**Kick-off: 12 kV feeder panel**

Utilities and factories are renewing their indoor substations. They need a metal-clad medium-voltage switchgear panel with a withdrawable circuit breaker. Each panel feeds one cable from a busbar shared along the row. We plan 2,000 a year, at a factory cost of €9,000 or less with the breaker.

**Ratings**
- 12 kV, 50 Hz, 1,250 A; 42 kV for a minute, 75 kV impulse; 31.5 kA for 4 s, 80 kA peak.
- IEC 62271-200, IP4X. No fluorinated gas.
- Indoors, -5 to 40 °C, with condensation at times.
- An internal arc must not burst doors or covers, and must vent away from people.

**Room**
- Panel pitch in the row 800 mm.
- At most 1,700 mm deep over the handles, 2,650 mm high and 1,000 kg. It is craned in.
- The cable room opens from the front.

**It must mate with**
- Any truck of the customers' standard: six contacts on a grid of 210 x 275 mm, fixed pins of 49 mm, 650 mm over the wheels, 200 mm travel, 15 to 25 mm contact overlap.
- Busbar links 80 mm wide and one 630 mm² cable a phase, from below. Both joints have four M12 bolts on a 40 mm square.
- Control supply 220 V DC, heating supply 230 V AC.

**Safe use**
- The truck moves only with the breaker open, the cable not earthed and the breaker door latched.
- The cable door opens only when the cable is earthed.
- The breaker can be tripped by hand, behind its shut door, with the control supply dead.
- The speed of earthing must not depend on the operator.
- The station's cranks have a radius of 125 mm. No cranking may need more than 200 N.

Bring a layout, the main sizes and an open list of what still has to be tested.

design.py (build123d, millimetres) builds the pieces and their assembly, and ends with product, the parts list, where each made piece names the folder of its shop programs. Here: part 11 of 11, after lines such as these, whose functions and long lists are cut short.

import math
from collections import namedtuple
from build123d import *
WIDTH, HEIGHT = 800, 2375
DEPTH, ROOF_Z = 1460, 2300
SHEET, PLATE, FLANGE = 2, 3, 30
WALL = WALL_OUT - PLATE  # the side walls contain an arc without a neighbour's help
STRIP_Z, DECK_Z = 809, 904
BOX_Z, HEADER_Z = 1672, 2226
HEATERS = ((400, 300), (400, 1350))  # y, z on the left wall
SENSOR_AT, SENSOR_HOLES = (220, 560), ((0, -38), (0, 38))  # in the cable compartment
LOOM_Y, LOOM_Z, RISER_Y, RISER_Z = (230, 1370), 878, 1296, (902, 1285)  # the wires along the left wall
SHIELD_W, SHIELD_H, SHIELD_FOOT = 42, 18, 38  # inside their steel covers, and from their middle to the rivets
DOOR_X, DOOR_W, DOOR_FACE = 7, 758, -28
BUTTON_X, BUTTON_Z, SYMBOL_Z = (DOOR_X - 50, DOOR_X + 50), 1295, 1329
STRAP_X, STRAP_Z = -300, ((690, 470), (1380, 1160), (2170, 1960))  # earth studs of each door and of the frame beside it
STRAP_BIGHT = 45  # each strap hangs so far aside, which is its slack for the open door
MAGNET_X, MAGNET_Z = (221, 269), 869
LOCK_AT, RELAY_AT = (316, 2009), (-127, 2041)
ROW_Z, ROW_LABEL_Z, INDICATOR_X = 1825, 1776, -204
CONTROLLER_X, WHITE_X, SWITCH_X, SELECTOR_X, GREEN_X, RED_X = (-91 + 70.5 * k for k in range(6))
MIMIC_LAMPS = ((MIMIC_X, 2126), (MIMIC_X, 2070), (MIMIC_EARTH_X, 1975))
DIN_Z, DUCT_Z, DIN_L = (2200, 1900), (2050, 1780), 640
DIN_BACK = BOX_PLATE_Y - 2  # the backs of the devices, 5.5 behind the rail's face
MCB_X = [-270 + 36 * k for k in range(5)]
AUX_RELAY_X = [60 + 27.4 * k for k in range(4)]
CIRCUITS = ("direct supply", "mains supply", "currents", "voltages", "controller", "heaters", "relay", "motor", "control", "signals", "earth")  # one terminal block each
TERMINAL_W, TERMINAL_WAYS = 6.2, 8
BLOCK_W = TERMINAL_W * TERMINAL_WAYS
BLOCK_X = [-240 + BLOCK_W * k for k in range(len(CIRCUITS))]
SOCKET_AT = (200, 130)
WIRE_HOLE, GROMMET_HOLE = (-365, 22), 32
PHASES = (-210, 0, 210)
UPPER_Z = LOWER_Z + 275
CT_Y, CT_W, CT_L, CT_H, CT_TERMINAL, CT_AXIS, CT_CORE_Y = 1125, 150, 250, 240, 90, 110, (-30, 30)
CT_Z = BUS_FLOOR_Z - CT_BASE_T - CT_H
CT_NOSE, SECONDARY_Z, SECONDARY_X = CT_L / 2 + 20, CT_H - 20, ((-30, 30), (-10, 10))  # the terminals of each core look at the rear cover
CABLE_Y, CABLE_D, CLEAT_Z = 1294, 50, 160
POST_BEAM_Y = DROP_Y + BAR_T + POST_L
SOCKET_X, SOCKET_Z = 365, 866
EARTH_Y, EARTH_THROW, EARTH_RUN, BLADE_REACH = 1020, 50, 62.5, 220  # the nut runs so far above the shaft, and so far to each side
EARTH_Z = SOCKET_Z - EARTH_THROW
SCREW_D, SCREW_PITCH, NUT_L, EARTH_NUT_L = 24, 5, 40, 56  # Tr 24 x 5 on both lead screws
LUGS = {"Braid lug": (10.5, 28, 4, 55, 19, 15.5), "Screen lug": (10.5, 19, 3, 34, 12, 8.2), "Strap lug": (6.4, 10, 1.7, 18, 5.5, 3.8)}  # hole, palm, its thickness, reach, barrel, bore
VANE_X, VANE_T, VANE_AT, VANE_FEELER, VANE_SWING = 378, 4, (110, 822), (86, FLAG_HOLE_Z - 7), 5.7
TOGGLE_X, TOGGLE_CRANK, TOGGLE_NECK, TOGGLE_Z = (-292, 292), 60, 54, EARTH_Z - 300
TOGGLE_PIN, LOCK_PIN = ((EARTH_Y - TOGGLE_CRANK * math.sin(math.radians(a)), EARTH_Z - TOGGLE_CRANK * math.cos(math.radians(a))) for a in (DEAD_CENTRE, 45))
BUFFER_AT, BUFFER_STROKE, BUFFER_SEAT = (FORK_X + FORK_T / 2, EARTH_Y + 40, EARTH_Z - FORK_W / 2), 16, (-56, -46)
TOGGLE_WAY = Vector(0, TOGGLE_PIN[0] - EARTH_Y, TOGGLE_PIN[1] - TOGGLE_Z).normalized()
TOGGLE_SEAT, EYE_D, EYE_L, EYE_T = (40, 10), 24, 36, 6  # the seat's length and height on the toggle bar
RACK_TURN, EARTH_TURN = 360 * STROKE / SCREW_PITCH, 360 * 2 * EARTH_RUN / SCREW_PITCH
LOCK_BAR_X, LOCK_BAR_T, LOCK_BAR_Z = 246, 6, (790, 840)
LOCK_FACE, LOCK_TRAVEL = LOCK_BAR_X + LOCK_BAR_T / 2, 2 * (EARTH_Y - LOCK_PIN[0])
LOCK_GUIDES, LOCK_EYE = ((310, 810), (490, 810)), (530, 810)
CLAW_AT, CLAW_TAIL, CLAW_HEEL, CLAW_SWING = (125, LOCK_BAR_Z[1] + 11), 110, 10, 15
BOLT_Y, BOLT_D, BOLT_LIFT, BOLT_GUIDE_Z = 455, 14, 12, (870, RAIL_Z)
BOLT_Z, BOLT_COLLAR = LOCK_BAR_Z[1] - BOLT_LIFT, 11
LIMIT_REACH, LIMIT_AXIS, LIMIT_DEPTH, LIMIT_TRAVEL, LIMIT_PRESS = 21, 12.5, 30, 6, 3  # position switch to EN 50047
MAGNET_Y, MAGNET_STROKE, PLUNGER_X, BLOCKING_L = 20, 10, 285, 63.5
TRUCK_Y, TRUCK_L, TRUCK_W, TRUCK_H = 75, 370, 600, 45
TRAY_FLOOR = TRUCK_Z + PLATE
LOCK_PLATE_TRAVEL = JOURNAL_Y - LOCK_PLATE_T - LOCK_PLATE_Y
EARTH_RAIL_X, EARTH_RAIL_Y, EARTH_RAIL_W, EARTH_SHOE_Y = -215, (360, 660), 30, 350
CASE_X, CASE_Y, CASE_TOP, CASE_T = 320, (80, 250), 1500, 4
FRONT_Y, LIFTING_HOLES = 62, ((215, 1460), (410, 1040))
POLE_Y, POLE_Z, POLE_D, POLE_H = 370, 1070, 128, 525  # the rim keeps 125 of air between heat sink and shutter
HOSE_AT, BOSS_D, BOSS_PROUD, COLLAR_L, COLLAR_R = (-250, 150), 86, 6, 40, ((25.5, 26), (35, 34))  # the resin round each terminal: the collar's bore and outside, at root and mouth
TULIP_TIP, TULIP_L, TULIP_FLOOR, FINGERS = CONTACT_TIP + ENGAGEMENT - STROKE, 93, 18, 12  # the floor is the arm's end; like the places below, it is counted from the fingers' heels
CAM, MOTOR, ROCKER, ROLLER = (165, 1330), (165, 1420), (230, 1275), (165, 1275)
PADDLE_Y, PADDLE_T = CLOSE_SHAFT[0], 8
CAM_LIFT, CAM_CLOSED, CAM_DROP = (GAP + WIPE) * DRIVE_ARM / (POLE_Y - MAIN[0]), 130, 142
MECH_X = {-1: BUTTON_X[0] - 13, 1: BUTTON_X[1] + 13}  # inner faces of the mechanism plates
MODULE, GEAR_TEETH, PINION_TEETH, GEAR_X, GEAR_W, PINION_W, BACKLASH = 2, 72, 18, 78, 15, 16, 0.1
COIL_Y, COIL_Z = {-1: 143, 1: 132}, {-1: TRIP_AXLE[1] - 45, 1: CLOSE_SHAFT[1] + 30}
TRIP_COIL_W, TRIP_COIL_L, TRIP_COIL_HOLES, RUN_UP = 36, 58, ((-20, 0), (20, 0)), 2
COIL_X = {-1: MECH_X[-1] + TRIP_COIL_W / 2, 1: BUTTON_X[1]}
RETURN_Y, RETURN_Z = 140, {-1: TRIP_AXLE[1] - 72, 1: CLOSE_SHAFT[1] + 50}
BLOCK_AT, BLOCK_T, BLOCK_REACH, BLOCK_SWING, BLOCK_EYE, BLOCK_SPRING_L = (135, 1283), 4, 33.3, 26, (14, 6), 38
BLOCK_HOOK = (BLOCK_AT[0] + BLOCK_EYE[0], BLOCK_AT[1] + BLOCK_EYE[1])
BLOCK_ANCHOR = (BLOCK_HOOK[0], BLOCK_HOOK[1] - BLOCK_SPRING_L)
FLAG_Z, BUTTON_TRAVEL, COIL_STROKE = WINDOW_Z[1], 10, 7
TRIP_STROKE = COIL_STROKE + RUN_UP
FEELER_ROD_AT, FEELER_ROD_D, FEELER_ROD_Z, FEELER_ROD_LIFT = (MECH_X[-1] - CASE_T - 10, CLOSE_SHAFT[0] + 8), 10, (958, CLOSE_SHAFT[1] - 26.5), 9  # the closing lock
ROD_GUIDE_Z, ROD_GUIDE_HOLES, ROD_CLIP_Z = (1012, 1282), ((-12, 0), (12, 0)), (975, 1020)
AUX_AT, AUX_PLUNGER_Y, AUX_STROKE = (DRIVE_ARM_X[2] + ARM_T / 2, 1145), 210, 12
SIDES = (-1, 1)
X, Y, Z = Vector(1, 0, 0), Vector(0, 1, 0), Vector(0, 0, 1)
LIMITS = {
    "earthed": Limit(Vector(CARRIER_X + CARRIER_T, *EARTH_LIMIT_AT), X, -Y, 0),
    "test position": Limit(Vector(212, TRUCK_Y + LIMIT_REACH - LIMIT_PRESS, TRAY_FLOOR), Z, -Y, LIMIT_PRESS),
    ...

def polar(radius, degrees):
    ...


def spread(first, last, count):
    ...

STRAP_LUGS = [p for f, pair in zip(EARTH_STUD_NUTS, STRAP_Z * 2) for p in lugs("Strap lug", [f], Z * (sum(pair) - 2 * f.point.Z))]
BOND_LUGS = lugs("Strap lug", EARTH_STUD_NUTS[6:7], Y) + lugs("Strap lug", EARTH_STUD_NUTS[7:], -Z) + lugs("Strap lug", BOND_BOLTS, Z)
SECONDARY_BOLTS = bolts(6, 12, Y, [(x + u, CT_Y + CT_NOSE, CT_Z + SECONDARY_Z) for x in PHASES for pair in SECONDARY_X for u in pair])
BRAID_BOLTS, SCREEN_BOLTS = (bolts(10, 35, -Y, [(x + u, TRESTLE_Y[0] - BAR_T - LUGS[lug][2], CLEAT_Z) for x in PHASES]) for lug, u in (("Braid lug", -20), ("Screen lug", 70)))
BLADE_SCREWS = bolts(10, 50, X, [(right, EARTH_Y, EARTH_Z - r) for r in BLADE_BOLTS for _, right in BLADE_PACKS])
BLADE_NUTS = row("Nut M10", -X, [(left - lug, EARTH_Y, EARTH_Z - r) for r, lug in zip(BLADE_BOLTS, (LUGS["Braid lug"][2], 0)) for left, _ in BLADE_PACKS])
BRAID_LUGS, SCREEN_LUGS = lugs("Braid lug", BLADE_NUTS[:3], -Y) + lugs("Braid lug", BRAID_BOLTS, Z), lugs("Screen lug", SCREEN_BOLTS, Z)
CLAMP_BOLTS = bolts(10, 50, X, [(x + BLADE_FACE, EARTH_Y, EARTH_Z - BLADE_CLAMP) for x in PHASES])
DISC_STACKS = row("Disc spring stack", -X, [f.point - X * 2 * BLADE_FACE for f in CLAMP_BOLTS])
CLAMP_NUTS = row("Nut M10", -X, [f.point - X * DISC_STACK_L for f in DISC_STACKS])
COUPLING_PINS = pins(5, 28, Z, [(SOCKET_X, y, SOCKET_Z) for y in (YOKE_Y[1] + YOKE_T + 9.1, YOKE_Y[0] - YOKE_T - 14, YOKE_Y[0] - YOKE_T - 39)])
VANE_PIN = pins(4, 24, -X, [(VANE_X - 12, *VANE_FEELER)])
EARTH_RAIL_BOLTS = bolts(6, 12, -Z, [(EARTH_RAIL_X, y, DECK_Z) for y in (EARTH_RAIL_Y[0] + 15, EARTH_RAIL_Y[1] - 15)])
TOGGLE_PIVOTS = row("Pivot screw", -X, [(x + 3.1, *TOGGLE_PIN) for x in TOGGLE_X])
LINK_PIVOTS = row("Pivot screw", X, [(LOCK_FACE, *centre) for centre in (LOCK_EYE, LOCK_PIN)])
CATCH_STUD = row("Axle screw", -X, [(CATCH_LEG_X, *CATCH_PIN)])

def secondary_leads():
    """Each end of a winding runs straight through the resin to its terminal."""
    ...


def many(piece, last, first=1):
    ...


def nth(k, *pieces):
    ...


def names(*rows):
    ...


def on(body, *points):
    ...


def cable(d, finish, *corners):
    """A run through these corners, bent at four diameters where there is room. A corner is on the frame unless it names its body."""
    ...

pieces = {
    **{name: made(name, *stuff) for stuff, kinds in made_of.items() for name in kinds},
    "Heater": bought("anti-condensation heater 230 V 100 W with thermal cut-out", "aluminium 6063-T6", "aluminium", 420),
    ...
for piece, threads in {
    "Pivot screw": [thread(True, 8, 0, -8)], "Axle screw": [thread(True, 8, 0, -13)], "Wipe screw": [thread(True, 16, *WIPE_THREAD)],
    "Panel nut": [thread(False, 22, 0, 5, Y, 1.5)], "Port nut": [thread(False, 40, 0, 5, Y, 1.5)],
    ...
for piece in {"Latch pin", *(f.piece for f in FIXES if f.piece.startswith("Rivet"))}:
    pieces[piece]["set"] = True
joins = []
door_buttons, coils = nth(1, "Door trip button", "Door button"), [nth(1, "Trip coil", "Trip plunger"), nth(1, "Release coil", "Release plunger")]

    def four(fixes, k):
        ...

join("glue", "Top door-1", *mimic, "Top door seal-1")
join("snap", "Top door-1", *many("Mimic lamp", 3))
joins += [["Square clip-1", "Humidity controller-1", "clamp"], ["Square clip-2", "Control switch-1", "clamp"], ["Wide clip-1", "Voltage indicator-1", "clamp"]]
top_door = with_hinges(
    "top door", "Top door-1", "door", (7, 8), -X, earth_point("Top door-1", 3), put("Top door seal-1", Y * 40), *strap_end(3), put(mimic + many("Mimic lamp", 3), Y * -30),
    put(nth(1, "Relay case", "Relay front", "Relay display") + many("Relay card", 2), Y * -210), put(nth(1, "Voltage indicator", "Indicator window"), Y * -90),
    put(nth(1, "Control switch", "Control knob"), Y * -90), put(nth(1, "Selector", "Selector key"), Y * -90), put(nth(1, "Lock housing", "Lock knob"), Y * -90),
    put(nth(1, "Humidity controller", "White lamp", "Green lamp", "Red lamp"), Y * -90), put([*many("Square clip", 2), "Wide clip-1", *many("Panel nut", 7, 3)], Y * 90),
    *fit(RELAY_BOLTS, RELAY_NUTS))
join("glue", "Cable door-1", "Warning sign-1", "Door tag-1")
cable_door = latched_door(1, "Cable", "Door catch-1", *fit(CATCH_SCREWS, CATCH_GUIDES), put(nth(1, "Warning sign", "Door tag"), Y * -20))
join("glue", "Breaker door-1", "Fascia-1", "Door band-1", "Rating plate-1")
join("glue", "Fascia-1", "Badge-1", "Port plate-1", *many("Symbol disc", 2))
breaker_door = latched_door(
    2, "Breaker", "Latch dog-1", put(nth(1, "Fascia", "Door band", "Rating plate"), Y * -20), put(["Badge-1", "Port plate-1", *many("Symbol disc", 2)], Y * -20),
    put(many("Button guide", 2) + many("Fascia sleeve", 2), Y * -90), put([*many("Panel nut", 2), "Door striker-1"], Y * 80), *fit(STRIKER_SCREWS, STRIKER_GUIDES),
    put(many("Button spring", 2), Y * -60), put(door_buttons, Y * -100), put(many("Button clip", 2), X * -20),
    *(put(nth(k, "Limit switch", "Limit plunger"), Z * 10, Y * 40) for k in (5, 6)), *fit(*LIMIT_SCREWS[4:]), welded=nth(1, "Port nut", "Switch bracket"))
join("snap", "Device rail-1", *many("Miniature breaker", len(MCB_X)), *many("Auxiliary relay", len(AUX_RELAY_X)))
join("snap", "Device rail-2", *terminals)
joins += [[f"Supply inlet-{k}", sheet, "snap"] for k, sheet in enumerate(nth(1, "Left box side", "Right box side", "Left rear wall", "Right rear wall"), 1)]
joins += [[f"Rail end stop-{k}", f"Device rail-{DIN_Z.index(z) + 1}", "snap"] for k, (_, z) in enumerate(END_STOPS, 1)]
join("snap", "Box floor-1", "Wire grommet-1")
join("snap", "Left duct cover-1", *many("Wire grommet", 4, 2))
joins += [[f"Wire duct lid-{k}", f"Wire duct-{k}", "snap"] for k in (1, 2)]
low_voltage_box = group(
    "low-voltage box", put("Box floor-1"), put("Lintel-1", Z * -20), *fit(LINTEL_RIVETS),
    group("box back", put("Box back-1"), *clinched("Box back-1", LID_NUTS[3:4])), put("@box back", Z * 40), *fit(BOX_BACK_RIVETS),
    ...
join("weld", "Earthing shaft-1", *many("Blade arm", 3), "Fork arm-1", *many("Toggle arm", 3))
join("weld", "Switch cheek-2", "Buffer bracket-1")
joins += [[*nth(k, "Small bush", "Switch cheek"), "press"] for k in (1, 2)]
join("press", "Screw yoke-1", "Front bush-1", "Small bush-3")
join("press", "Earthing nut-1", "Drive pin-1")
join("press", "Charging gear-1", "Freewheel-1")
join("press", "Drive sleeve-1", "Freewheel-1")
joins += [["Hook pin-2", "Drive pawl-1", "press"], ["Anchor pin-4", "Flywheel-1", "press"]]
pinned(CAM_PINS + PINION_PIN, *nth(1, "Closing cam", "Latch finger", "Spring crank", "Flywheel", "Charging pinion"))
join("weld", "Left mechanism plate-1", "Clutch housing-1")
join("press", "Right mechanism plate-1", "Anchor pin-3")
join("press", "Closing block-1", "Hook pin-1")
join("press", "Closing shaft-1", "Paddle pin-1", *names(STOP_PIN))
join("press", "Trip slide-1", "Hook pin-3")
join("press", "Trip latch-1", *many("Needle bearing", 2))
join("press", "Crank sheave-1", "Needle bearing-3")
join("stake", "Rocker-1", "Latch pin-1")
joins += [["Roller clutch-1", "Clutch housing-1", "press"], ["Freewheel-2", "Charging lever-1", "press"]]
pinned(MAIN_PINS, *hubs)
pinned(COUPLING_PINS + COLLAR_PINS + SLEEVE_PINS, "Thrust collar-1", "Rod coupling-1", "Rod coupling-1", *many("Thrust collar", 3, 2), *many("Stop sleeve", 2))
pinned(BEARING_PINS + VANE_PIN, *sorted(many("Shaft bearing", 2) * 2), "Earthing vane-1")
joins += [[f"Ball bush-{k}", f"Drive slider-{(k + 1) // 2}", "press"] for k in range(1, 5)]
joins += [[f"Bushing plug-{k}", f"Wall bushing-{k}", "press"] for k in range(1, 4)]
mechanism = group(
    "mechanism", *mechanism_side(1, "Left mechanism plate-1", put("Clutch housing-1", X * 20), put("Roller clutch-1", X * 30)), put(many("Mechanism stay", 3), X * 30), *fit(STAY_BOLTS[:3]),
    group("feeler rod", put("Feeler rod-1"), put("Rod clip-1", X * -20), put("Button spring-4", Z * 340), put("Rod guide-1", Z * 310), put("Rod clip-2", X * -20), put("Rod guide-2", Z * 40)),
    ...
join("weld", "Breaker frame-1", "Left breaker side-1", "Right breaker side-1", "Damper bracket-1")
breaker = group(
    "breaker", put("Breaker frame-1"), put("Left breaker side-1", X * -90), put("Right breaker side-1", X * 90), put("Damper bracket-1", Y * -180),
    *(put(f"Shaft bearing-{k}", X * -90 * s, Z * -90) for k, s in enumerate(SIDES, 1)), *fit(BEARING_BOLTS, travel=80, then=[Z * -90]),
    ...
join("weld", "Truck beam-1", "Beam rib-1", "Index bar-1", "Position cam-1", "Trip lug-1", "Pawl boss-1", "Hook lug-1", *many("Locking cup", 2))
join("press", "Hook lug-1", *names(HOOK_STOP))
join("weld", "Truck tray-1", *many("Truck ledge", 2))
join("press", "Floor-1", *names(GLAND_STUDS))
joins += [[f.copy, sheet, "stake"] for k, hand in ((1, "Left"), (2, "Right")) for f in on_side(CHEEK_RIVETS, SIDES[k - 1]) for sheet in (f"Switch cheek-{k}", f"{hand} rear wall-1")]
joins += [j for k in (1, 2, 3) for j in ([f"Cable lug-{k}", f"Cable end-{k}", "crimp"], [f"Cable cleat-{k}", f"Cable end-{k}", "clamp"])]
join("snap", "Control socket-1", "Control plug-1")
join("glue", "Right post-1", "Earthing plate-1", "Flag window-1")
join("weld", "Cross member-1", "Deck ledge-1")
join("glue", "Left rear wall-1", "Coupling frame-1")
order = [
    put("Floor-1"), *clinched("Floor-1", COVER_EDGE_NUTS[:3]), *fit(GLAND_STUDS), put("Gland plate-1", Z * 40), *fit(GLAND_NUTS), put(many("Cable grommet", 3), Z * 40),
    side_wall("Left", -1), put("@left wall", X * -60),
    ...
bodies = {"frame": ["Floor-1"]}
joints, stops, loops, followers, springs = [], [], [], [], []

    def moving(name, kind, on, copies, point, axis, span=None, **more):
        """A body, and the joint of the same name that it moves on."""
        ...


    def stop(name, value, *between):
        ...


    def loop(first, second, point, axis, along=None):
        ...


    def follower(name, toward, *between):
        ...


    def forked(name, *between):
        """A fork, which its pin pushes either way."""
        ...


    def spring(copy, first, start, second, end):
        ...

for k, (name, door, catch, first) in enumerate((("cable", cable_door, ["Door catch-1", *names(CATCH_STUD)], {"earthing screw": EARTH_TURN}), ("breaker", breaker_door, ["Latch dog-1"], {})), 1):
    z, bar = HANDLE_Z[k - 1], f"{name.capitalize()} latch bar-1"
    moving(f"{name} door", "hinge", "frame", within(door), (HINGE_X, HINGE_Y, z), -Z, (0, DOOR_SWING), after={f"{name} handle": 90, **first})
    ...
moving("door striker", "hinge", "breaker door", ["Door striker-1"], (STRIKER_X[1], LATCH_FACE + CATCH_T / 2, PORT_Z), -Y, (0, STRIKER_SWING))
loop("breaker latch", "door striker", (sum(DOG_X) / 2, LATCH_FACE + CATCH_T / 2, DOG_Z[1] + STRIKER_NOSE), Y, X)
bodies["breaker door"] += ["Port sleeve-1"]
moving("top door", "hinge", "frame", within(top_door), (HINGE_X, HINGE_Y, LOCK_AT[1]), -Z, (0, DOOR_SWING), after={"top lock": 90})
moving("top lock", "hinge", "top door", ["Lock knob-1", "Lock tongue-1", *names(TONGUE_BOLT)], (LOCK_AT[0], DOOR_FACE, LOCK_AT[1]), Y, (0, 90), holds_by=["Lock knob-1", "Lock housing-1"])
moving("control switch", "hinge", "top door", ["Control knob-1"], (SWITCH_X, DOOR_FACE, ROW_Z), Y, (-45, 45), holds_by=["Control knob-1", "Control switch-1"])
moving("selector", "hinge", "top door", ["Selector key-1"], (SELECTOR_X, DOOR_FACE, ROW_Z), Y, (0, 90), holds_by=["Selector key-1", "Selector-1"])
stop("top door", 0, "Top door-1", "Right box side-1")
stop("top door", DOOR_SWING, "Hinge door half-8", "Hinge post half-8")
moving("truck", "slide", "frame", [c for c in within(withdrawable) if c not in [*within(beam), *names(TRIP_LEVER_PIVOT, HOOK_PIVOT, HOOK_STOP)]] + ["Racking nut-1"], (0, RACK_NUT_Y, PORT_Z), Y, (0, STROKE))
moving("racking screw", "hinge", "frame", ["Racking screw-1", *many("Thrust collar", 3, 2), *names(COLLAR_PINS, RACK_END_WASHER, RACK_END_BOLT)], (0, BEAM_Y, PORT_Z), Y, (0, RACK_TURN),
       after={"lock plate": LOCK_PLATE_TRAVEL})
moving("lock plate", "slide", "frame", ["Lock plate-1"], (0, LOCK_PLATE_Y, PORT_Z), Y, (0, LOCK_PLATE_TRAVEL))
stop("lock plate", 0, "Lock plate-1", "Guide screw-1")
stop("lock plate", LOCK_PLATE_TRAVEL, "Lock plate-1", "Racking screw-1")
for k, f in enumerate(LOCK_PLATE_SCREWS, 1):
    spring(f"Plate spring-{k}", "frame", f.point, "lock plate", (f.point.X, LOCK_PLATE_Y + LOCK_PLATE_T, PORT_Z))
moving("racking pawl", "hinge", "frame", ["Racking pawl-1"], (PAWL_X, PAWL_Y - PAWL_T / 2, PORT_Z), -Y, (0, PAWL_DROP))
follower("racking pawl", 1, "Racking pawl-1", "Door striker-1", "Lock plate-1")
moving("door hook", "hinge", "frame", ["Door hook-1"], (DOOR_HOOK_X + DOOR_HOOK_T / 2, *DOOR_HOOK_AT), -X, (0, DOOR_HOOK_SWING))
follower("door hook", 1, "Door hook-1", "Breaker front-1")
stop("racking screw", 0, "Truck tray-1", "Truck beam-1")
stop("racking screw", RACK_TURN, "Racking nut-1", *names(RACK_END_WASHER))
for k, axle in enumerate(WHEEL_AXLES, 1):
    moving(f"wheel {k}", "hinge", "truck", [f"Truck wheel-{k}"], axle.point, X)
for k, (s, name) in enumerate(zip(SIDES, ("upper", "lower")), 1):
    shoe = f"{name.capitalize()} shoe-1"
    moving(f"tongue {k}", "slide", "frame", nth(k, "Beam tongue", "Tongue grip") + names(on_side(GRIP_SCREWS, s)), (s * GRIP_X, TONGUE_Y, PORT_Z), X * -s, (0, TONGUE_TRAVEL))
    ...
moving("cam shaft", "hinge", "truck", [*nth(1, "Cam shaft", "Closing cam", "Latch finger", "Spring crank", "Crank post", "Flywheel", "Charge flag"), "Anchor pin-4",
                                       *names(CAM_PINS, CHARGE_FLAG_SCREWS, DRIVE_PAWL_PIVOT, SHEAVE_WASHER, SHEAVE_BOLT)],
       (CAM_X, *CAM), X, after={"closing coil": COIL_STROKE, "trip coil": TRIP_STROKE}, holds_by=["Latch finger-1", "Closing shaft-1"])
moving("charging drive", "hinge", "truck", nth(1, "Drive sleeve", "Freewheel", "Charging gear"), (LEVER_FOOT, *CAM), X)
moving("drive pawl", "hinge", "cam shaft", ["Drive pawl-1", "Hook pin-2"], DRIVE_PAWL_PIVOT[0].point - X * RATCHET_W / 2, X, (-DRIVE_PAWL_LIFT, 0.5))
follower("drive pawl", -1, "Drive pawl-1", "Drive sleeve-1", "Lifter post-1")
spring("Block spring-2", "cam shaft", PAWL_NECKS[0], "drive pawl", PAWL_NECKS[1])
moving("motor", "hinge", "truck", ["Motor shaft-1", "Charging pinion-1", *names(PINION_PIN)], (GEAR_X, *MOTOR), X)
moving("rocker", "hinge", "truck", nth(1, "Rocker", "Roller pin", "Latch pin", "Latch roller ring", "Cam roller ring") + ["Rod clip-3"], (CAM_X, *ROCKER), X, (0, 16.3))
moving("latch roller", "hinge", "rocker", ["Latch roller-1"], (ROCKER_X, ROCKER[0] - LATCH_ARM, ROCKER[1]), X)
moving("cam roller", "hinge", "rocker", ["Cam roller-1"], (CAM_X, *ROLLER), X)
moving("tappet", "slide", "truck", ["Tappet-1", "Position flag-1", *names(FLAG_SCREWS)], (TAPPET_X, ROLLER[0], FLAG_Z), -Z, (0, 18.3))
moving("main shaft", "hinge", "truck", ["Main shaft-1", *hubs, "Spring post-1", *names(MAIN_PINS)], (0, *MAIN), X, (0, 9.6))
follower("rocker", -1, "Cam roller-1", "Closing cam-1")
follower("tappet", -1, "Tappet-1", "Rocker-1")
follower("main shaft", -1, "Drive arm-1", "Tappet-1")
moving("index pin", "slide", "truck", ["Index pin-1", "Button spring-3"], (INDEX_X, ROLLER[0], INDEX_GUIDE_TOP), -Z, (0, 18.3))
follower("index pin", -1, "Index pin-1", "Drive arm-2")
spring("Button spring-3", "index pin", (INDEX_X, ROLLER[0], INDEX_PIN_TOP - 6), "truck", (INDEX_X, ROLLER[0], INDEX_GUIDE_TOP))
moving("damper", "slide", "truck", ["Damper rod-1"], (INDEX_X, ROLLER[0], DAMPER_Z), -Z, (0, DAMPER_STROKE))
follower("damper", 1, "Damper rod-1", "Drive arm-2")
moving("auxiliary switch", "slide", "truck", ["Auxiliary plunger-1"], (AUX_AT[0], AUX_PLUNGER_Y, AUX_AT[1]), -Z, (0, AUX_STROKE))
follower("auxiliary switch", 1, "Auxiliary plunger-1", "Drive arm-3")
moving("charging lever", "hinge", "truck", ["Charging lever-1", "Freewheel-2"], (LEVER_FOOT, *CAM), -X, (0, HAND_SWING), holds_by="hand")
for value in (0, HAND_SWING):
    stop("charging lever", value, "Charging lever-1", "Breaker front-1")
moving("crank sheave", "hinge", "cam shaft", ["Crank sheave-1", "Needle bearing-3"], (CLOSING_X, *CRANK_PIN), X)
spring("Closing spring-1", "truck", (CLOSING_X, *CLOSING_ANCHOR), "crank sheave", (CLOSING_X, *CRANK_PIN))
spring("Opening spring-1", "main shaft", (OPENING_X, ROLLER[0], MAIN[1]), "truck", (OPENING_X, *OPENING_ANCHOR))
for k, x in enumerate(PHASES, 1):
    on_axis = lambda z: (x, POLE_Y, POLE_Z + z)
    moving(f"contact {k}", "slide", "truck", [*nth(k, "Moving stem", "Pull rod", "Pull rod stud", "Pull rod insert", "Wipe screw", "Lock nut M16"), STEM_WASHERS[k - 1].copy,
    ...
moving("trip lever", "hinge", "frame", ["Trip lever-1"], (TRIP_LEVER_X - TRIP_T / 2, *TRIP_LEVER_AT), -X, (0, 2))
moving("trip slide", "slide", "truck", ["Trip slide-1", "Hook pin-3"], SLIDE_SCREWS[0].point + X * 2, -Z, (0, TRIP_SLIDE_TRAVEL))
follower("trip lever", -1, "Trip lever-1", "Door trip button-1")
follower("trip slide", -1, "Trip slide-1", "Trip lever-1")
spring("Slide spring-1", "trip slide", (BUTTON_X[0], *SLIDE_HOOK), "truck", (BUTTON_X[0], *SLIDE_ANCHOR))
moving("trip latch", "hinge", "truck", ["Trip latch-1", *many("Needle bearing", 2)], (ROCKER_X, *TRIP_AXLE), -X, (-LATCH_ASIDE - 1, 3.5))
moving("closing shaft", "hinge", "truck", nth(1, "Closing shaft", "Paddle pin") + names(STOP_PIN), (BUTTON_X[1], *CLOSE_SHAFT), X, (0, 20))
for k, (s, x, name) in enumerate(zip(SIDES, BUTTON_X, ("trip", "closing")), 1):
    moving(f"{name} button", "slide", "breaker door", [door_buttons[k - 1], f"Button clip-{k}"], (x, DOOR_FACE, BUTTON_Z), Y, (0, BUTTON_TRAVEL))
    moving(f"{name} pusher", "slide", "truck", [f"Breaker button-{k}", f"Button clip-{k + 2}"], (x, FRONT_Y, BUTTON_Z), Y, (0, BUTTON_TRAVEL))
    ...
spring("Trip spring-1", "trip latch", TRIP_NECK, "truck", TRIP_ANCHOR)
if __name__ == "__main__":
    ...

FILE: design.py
    spring("Latch spring-1", "closing shaft", (BUTTON_X[1], PADDLE_Y, RETURN_Z[1]), "truck", (BUTTON_X[1], RETURN_Y, RETURN_Z[1]))
    follower("trip latch", -1, *nth(1, "Trip latch", "Breaker button", "Trip plunger", "Trip slide", "Latch roller"))
    moving("feeler rod", "slide", "truck", ["Feeler rod-1", *many("Rod clip", 2), "Button spring-4"], (*FEELER_ROD_AT, ROD_GUIDE_Z[0]), Z, (0, FEELER_ROD_LIFT))
    follower("feeler rod", -1, "Feeler rod-1", "Position cam-1")
    spring("Button spring-4", "feeler rod", (*FEELER_ROD_AT, ROD_CLIP_Z[0] + 1), "truck", (*FEELER_ROD_AT, ROD_GUIDE_Z[0] - 6))
    follower("closing shaft", -1, "Paddle pin-1", "Breaker button-2", "Release plunger-1")
    moving("closing block", "hinge", "truck", nth(1, "Closing block", "Hook pin"), (MECH_X[1] - BLOCK_T / 2, *BLOCK_AT), -X, (0, BLOCK_SWING + 2))
    follower("closing block", 1, "Closing block-1", "Roller pin-1", "Paddle pin-1")
    spring("Block spring-1", "truck", (BUTTON_X[1], *BLOCK_ANCHOR), "closing block", (BUTTON_X[1], *BLOCK_HOOK))

    # Earthing switch
    moving("earthing screw", "hinge", "frame", [*nth(1, "Earthing screw", "Thrust collar", "Rod coupling", "Earthing rod"), *names(COUPLING_PINS)], (SOCKET_X, EARTH_Y, SOCKET_Z), Y, (0, EARTH_TURN))
    stop("earthing screw", 0, "Earthing nut-1", "Small bush-3")
    stop("earthing screw", EARTH_TURN, "Earthing nut-1", "Screw yoke-1")
    moving("earthing nut", "slide", "frame", nth(1, "Earthing nut", "Drive pin"), (SOCKET_X, EARTH_Y + EARTH_RUN, SOCKET_Z), Y, (-2 * EARTH_RUN, 0))
    moving("earthing blades", "hinge", "frame", [*nth(1, "Earthing shaft", "Fork arm"), *many("Toggle arm", 3), *many("Blade arm", 3), *many("Earthing blade", 6), *many("Blade spacer", 3),
           *many("Earthing bridge", 2), *many("Braid lug", 3), *names(BLADE_SCREWS, BLADE_NUTS, CLAMP_BOLTS, DISC_STACKS, CLAMP_NUTS, TOGGLE_PIVOTS, LINK_PIVOTS[1:])], (0, EARTH_Y, EARTH_Z), X, (0, 90))
    forked("earthing blades", "Fork arm-1", "Drive pin-1")  # past dead centre the blades snap ahead of the pin
    moving("toggle bar", "hinge", "frame", ["Toggle bar-1"], (0, EARTH_Y, TOGGLE_Z), X)
    for k, x in enumerate(TOGGLE_X, 1):
        moving(f"toggle rod {k}", "slide", "toggle bar", nth(k, "Toggle rod", "Toggle eye"), (x, EARTH_Y, TOGGLE_Z), -TOGGLE_WAY, (0, 26))
        loop(f"toggle rod {k}", "earthing blades", (x, *TOGGLE_PIN), X)
        spring(f"Toggle spring-{k}", "toggle bar", Vector(x, EARTH_Y, TOGGLE_Z) + TOGGLE_WAY * TOGGLE_SEAT[1], f"toggle rod {k}", Vector(x, *TOGGLE_PIN) - TOGGLE_WAY * 30)
    moving("buffer", "slide", "frame", ["Buffer rod-1"], BUFFER_AT, Z, (0, BUFFER_STROKE))
    follower("buffer", 1, "Buffer rod-1", "Fork arm-1")

    # Interlock
    moving("interlock bar", "slide", "frame", [*nth(1, "Interlock bar", "Earthing flag"), LINK_PIVOTS[0].copy], (LOCK_BAR_X, *LOCK_GUIDES[0]), Y, (0, LOCK_TRAVEL))
    moving("interlock link", "hinge", "earthing blades", ["Interlock link-1"], (LOCK_FACE + 3, *LOCK_PIN), X)
    loop("interlock link", "interlock bar", (LOCK_FACE + 3, *LOCK_EYE), X)
    moving("door claw", "hinge", "frame", ["Door claw-1"], (LOCK_BAR_X, *CLAW_AT), -X, (0, CLAW_SWING))
    moving("earthing vane", "hinge", "frame", ["Earthing vane-1", *names(VANE_PIN)], (VANE_X - VANE_T / 2, *VANE_AT), -X, (0, VANE_SWING))
    follower("earthing vane", 1, VANE_PIN[0].copy, "Earthing flag-1")
    forked("door claw", "Door claw-1", CATCH_STUD[0].copy)
    moving("truck bolt", "slide", "frame", ["Truck bolt-1"], (LOCK_BAR_X, BOLT_Y, DECK_Z), Z, (0, BOLT_LIFT))
    follower("truck bolt", -1, "Truck bolt-1", "Interlock bar-1")
    spring("Bolt spring-1", "truck bolt", (LOCK_BAR_X, BOLT_Y, BOLT_Z + BOLT_COLLAR), "frame", (LOCK_BAR_X, BOLT_Y, BOLT_GUIDE_Z[0]))
    strikers = nth(1, "Interlock bar", "Truck beam", "Index bar", "Spring crank") + door_buttons
    for k, ((name, m), body, striker) in enumerate(zip(LIMITS.items(), ["frame"] + ["truck"] * 3 + ["breaker door"] * 2, strikers), 1):
        moving(f"{name} switch", "slide", body, [f"Limit plunger-{k}"], m.seat + m.way * LIMIT_AXIS, -m.plunger, (-m.pressed, LIMIT_TRAVEL - m.pressed))
        follower(f"{name} switch", -1, f"Limit plunger-{k}", striker)
    moving("blocking pin", "slide", "frame", nth(1, "Lock plunger", "Blocking pin"), (PLUNGER_X, MAGNET_Y, MAGNET_Z), X, (0, MAGNET_STROKE))

    owner = {copy: body for body, copies in bodies.items() for copy in copies}  # a body takes its copies out of the one that carries it
    bodies = {body: [c for c in copies if owner[c] == body] for body, copies in bodies.items()}

    # ---- Wiring
    # 12 kV, 1250 A from the busbars: branch, fixed contact, tulip, interrupter, tulip, fixed contact, current transformer, cable bar, cable.
    # 220 V DC, 6 A from the station battery, on the supply terminals, through the grommets in the box's sides: four miniature breakers feed the relay (10 W), the charging motor (70 W), the two
    #   release coils (370 W to trip, 300 W to close, by selector, control switch, door buttons, relay and auxiliary relays), and the lamps, position switches and lock magnet (8 W, by the
    #   live-cable indicator's contact and the truck's test-position switch in series, so that the earthing crank goes on only then). Auxiliary relays switch motor
    #   and coils; the limit switches carry only their coil current. The breaker's loads and its auxiliary and position switches are reached through the control plug and its hose.
    # 230 V AC, 1 A from the station supply, by the same way: the fifth miniature breaker, the humidity controller with its sensor, two heaters of 100 W.
    # 5 A from each current transformer to the relay; the sensing capacitors feed the live-cable indicator.
    # Protective earth, 6 mm2: from the earth bar to the earth terminal, and from there to the box's stud and the relay; from the earth bar to the hinge post.
    # Each circuit has a terminal block, and each run holds all the cores between a device and a block.
    grey, earth, wire_y, left = "grey plastic", "#9bb52c plastic", DIN_BACK - 23, SHIELD_H / 2 - WALL
    colours = {**dict.fromkeys(CIRCUITS, grey), "earth": earth}
    free_ways = {(circuit, duct): iter(spread(x + (TERMINAL_W - BLOCK_W) / 2, x + (BLOCK_W - TERMINAL_W) / 2, TERMINAL_WAYS)) for circuit, x in zip(CIRCUITS, BLOCK_X) for duct in (0, 1)}

    def slot_near(x):
        return 30 * round(x / 30)

    def to_terminal(circuit, duct):
        """Along the upper (0) or the lower (1) duct, and through a slot to the next free way of that block."""
        x, z, s = next(free_ways[circuit, duct]), DUCT_Z[duct], 1 - 2 * duct
        return [(slot_near(x), wire_y, z), (slot_near(x), wire_y, z - s * 45), (x, wire_y, DIN_Z[1] + s * 45), (x, wire_y, DIN_Z[1] + s * 16)]

    def from_door(k, circuit, d, x, depth, z):
        """From the back of a device along the door's loom, which twists in an upright run beside the hinge."""
        y, lane = DOOR_FACE + depth, 4 * (k % 4)
        loom = max(y + 25, 75 + lane)
        return cable(d, colours[circuit], *on("top door", (x, y, z), (x, loom, z), (-285, loom, z), (-285, 10 + lane, z), (-285, 10 + lane, 1735), (-325, 10 + lane, 1735), (-325, 10 + lane, 1790)),
                     (-300, 40 + lane, 2100), (-300, 40 + lane, 2170), (-360, 130, 2170), (-360, wire_y, 2170), (-360, wire_y, DUCT_Z[0]), *to_terminal(circuit, 0))

    def up_the_post(k, circuit, d, z, *corners):
        """From a device along the left wall, through the grommet at z and up the post to the terminals."""
        u, v = polar(9.5, 36 * k) if k < 10 else polar(3.5, 90 * k)
        x, y, last = WIRE_HOLE[0] + u, WIRE_HOLE[1] + v, corners[-1]
        return cable(d, colours[circuit], *corners, (last[0], 130, last[2]), (x, 80, z + v), (x, y, z + v), (x, y, DUCT_Z[1]), (x, wire_y, DUCT_Z[1]), *to_terminal(circuit, 1))

    def from_rail(circuit, x, h, shoulder):
        y = DIN_BACK - 5.5 - 0.55 * shoulder
        return cable(4, grey, (x, y, DIN_Z[0] - h / 2 + 8), (x, y, DIN_Z[0] - 70), (slot_near(x), wire_y, DUCT_Z[0] + 45), (slot_near(x), wire_y, DUCT_Z[0]), *to_terminal(circuit, 0))

    def supply(k, circuit):
        """From its terminal over the rail to the top of miniature breaker k."""
        x, y, top = MCB_X[k], DIN_BACK - 30, DIN_Z[0] + 70 + 5 * k
        return cable(4, "red plastic", (x, y, DIN_Z[0] + 35), (x, y, top), (-345, y, top), (-345, wire_y, DUCT_Z[0]), *to_terminal(circuit, 0))

    def from_lug(piece, place, run):
        """Out of a lug's barrel, and straight on for that run."""
        reach, barrel = LUGS[piece][3:5]
        return [tuple((place * Pos(along, 0, barrel / 2)).position) for along in (reach - barrel, reach + run)]

    def transformer_wires(k, x):
        """The leads in the resin, a tail from each terminal, and the four-core run."""
        origin, fork = Vector(x, CT_Y, CT_Z), (x - 60, RISER_Y + 6 * (1 - k), CT_Z + SECONDARY_Z - 20)
        return [*(cable(2, "copper", tuple(origin + start), tuple(origin + end)) for start, end in secondary_leads()),
                *(cable(3, grey, tuple(f.point + Y * 3.5 - Z * 5.5), (f.point.X, f.point.Y + 3.5, fork[2]), fork) for f in four(SECONDARY_BOLTS, k + 1)),
                up_the_post(k, "currents", 5, SOCKET_Z, fork, (left, *fork[1:]), (left, fork[1], LOOM_Z - 12 + 6 * k))]

    def to_gland(k, *corners):
        x, y = (a + b for a, b in zip(HOSE_AT, polar(5.5, 50 * k)))
        return cable(4, grey, *on("truck", *corners, (x, y, corners[-1][2]), (x, y, CASE_TOP + 10)))

    door_devices = [*((circuit, 5, RELAY_AT[0] + u, 193, RELAY_AT[1] + v) for circuit, u, v in (("relay", -45, -45), ("currents", 0, 0), ("control", 45, 45), ("signals", 45, -20))),
                    ("voltages", 5, INDICATOR_X - 20, 70, ROW_Z), ("signals", 4, INDICATOR_X + 20, 70, ROW_Z), ("controller", 5, CONTROLLER_X - 10, 70, ROW_Z),
                    ("heaters", 5, CONTROLLER_X + 10, 70, ROW_Z), ("control", 5, SWITCH_X, 60, ROW_Z), ("control", 4, SELECTOR_X, 50, ROW_Z),
                    *(("signals", 4, x, 42, ROW_Z) for x in (WHITE_X, GREEN_X, RED_X)), ("earth", 4, RELAY_AT[0] - 45, 193, RELAY_AT[1] + 25)]
    over_plates, before_plates = CASE_TOP - 26, FRONT_Y + 11
    tails = [m.seat + m.way * (LIMIT_DEPTH / 2) - m.plunger * 55 for m in LIMITS.values()]
    limit_x, limit_y, limit_z = tails[0]
    plug = Vector(SOCKET_AT[0] - 72, SOCKET_AT[1], BOX_Z - 56)

    box_bond, post_bond, bar_to_box, bar_to_post = (from_lug("Strap lug", place, 30) for place in BOND_LUGS)
    cables = [
        *(from_door(k, *device) for k, device in enumerate(door_devices)),
        *(cable(4, grey, *on("top door", (x, DOOR_FACE + 20, z), (x, DOOR_FACE + 184, z), (RELAY_AT[0] + 110, DOOR_FACE + 184, RELAY_AT[1] + v), (RELAY_AT[0] + 56, DOOR_FACE + 184, RELAY_AT[1] + v)))
          for (x, z), v in zip(MIMIC_LAMPS, (30, 0, -30))),
        *(supply(k, circuit) for k, circuit in enumerate(["direct supply"] * 4 + ["mains supply"])),
        *(from_rail(circuit, x, 85, 44) for circuit, x in zip(("relay", "motor", "control", "signals", "controller"), MCB_X)), *(from_rail("control", x, 80, 28) for x in AUX_RELAY_X),
        *(wire for k, x in enumerate(PHASES) for wire in transformer_wires(k, x)),
        *(up_the_post(3 + k, "voltages", 3, SOCKET_Z, (x, POST_BEAM_Y, EARTH_Z), (x, DEPTH - 9, EARTH_Z), (-355, DEPTH - 9, EARTH_Z),
                      *((u, v, LOOM_Z + 6 + 4 * k) for u, v in ((-355, DEPTH - 9), (left, POST_BEAM_Y)))) for k, x in enumerate(PHASES)),
        *(up_the_post(6 + k, "heaters", 5, z, (6 - WALL, y - 35, z)) for k, (y, z) in enumerate(HEATERS)),
        up_the_post(8, "signals", 4, SOCKET_Z, (MAGNET_X[0], 2 * MAGNET_Y - PLATE, LOOM_Z), (MAGNET_X[0], 170, LOOM_Z), (left + 12, 170, LOOM_Z)),
        up_the_post(9, "signals", 4, SOCKET_Z, (limit_x, limit_y, limit_z), *((x, limit_y + 50, z) for x, z in ((limit_x, limit_z), (limit_x, 765), (200, 765), (200, LOOM_Z))),
                    (200, 180, LOOM_Z), (left + 18, 180, LOOM_Z)),
        up_the_post(10, "controller", 4, HEATERS[0][1], *((left, SENSOR_AT[0] - y, SENSOR_AT[1]) for y in (18, 60)), (left, SENSOR_AT[0] - 60, HEATERS[0][1] + 20)),
        *(up_the_post(11 + k, "control", 4, HEATERS[1][1], *on("breaker door", tuple(tail), (tail.X, tail.Y, z), (-120, 5, z), (-305 - u, 5, z), (-305 - u, 5, z + 30)),
                      (-330, 25 + u, 1580), (-330, 25 + u, 1620), (-330, 70, 1620), (left + u, 170, 1620), (left + u, 170, HEATERS[1][1] + 20))
          for k, (tail, u, z) in enumerate(zip(tails[4:], (0, 5), (1425, 1420)))),
        *(cable(7, grey, (SOCKET_AT[0] + u, SOCKET_AT[1], BOX_Z), (SOCKET_AT[0] + u, SOCKET_AT[1], 1730), (365 + u, 250, 1730), (365 + u, wire_y, DUCT_Z[1]), *to_terminal(circuit, 1))
          for circuit, u in (("motor", -9), ("control", 0), ("signals", 9))),
        cable(18, "black rubber", *on("truck", (*HOSE_AT, CASE_TOP + 10), (*HOSE_AT, plug.Z), (-150, 45, plug.Z)), (-40, 240, plug.Z), (30, plug.Y, plug.Z), tuple(plug)),
        to_gland(0, (MECH_X[1] - 153.5, *MOTOR)),
        *(to_gland(k, (COIL_X[s] - face * s, COIL_Y[s], COIL_Z[s]), (COIL_X[s] - 30 * s, COIL_Y[s], COIL_Z[s]), (COIL_X[s] - 30 * s, before_plates, COIL_Z[s]), (-150, before_plates, COIL_Z[s]))
          for k, (s, face) in enumerate(zip(SIDES, (TRIP_COIL_W / 2, 11)), 1)),
        to_gland(3, (AUX_AT[0] - 20, CASE_Y[1] - 44, AUX_AT[1] + 40), (HOSE_AT[0], CASE_Y[1] - 44, AUX_AT[1] + 40)),
        to_gland(4, tuple(tails[3]), (tails[3].X, before_plates, over_plates), (-150, before_plates, over_plates)),
        *(to_gland(k, tuple(tail), (tail.X, y, tail.Z), (x, y, POLE_Z), (x, y, over_plates)) for k, tail, x, y in ((5, tails[1], 216, 165), (6, tails[2], 200, 92))),
        # Earthing: braids of 120 mm2 from the blades, the cables' screens, the truck's earth rail, and a strap across each door's hinges
        *(cable(14, "copper", *on("earthing blades", *from_lug("Braid lug", upper, 15)), (x - 20, EARTH_Y - 110, EARTH_Z - 220), (x - 20, EARTH_Y - 110, 400), *from_lug("Braid lug", lower, 50)[::-1])
          for x, upper, lower in zip(PHASES, BRAID_LUGS, BRAID_LUGS[3:])),
        *(cable(7, earth, *from_lug("Screen lug", place, 40), (x + 70, CABLE_Y, 235), (x + CABLE_D / 2, CABLE_Y, 235)) for x, place in zip(PHASES, SCREEN_LUGS)),
        cable(7, earth, tuple(EARTH_RAIL_BOLTS[1].point - Z * 6), *((x, EARTH_RAIL_BOLTS[1].point.Y, z) for x, z in ((EARTH_RAIL_X, 840), (left + 28, 840), (left + 28, CLEAT_Z - 45))),
            *((x, BRAID_BOLTS[0].point.Y - 4, CLEAT_Z - z) for x, z in ((left + 28, 45), (BRAID_BOLTS[0].point.X, 45), (BRAID_BOLTS[0].point.X, 8)))),
        *(cable(3.5, earth, *on(f"{door} door", *from_lug("Strap lug", first, 15), (STRAP_X, 10, first.position.Z - 60)),
                *((STRAP_X + STRAP_BIGHT, 24, second.position.Z + z) for z in (110, 50)), *from_lug("Strap lug", second, 25)[::-1])
          for door, first, second in zip(("cable", "breaker", "top"), STRAP_LUGS, STRAP_LUGS[3:])),
        up_the_post(13, "earth", 4.5, HEATERS[0][1], *bar_to_box, (left + 38, EARTH_Y, bar_to_box[1][2]), *((left + 38, y, CLEAT_Z + 20) for y in (EARTH_Y - 60, 220)), (left, 170, HEATERS[0][1] - 20)),
        cable(4.5, earth, *bar_to_post, (left + 46, EARTH_Y - 20, bar_to_post[1][2]), *((left + 46, y, CLEAT_Z + 20) for y in (EARTH_Y - 80, 120)), *post_bond[::-1]),
        cable(4.5, earth, *box_bond, (left, wire_y - 60, DUCT_Z[1] - 8), (left + 30, wire_y, DUCT_Z[1] - 8), *to_terminal("earth", 1)),
    ]

    product = {
        "name": "Withdrawable 12 kV metal-clad switchgear panel",
        "yearly": 2000,
        "pieces": pieces, "bodies": bodies, "joins": joins, "joints": joints, "stops": stops, "loops": loops, "followers": followers, "springs": springs, "cables": cables, "order": order,
        "couples": [
            {"follows": "truck", "drive": "racking screw", "ratio": SCREW_PITCH / 360, "between": ["Racking nut-1", "Racking screw-1"], "left": True},
            {"follows": "earthing nut", "drive": "earthing screw", "ratio": -SCREW_PITCH / 360, "between": ["Earthing nut-1", "Earthing screw-1"]},
            {"follows": "motor", "drive": "charging drive", "ratio": -GEAR_TEETH / PINION_TEETH, "between": ["Charging pinion-1", "Charging gear-1"]},
        ],
        "drives": [
            {"joint": "charging drive", "by": ["Charging motor-1", "Motor shaft-1"], "rated": 57, "peak": 85, "speed": 30, "brake": False},
            {"joint": "trip coil", "by": coils[0], "rated": 80, "peak": 200, "speed": 500, "brake": False},
            {"joint": "closing coil", "by": coils[1], "rated": 35, "peak": 90, "speed": 500, "brake": False},  # the half shaft asks 20 N
            {"joint": "blocking pin", "by": nth(1, "Lock magnet", "Lock plunger"), "rated": 8, "peak": 15, "speed": 200, "brake": False},
        ],
        "tools": [{"on": "Truck tray-1", "at": (0, TRUCK_Y + TRUCK_L / 2, TRAY_FLOOR), "payload_kg": 0}],
        "fills": [{"in": tube, "of": "vacuum", "litres": 0.5} for tube in many("Ceramic envelope", 3)],
        "stands": False, "mounted": ["Floor-1"],
        "show": [
            {"move": {"top lock": 90, "lock plate": LOCK_PLATE_TRAVEL}, "seconds": 0.3},
            {"move": {"breaker handle": 90}, "seconds": 0.3},
            {"move": {"top door": 100, "breaker door": 100}, "seconds": 1},
            {"move": {"racking screw": RACK_TURN}, "seconds": 1.3},
            {"move": {"closing coil": COIL_STROKE}, "seconds": 0.15},
            {"move": {"cam shaft": CAM_CLOSED}, "seconds": 0.4},
            {"move": {"closing coil": 0, "blocking pin": MAGNET_STROKE}, "seconds": 0.3},
            {"move": {"trip coil": TRIP_STROKE}, "seconds": 0.15},
            {"move": {"cam shaft": 360, "charging drive": 360 - CAM_CLOSED, "blocking pin": 0}, "seconds": 0.7},
            {"move": {"racking screw": 0, "trip coil": 0}, "seconds": 1},
            {"move": {"earthing screw": EARTH_TURN, "lock plate": 0}, "seconds": 1},
            {"move": {"cable handle": 90}, "seconds": 0.3},
            {"move": {"cable door": 100}, "seconds": 1},
        ],
        "spec": {
            "grams": 800000,
            "size": [None, None, HEIGHT + 7],
            "volts": 12000, "amps": 1250, "hz": 50, "ka": 31.5, "bil_kv": 75, "watts_lost": 600, "cooling": "AN", "ip": "IP4X", "hot": dict.fromkeys(many("Heater", 2), 70),
            "mates": [["Fixed contact-2", "fixed contact 49"], [f"Tulip finger-{FINGERS + 1}", "tulip 49", (0, TULIP_TIP, UPPER_Z), Y], ["Cable bar-2", "bar end 80"], ["Busbar-2", "bar end 80"], ["Earth bar-1", "bar end 40"],
                      ["Device rail-1", "DIN rail"], ["Miniature breaker-1", "DIN foot"]],
            "swap": {"pull": [0, -1, 0], "grip": "Tongue grip-1", "release": "tongue 1", "live": False, "tools": True},
        },
    }
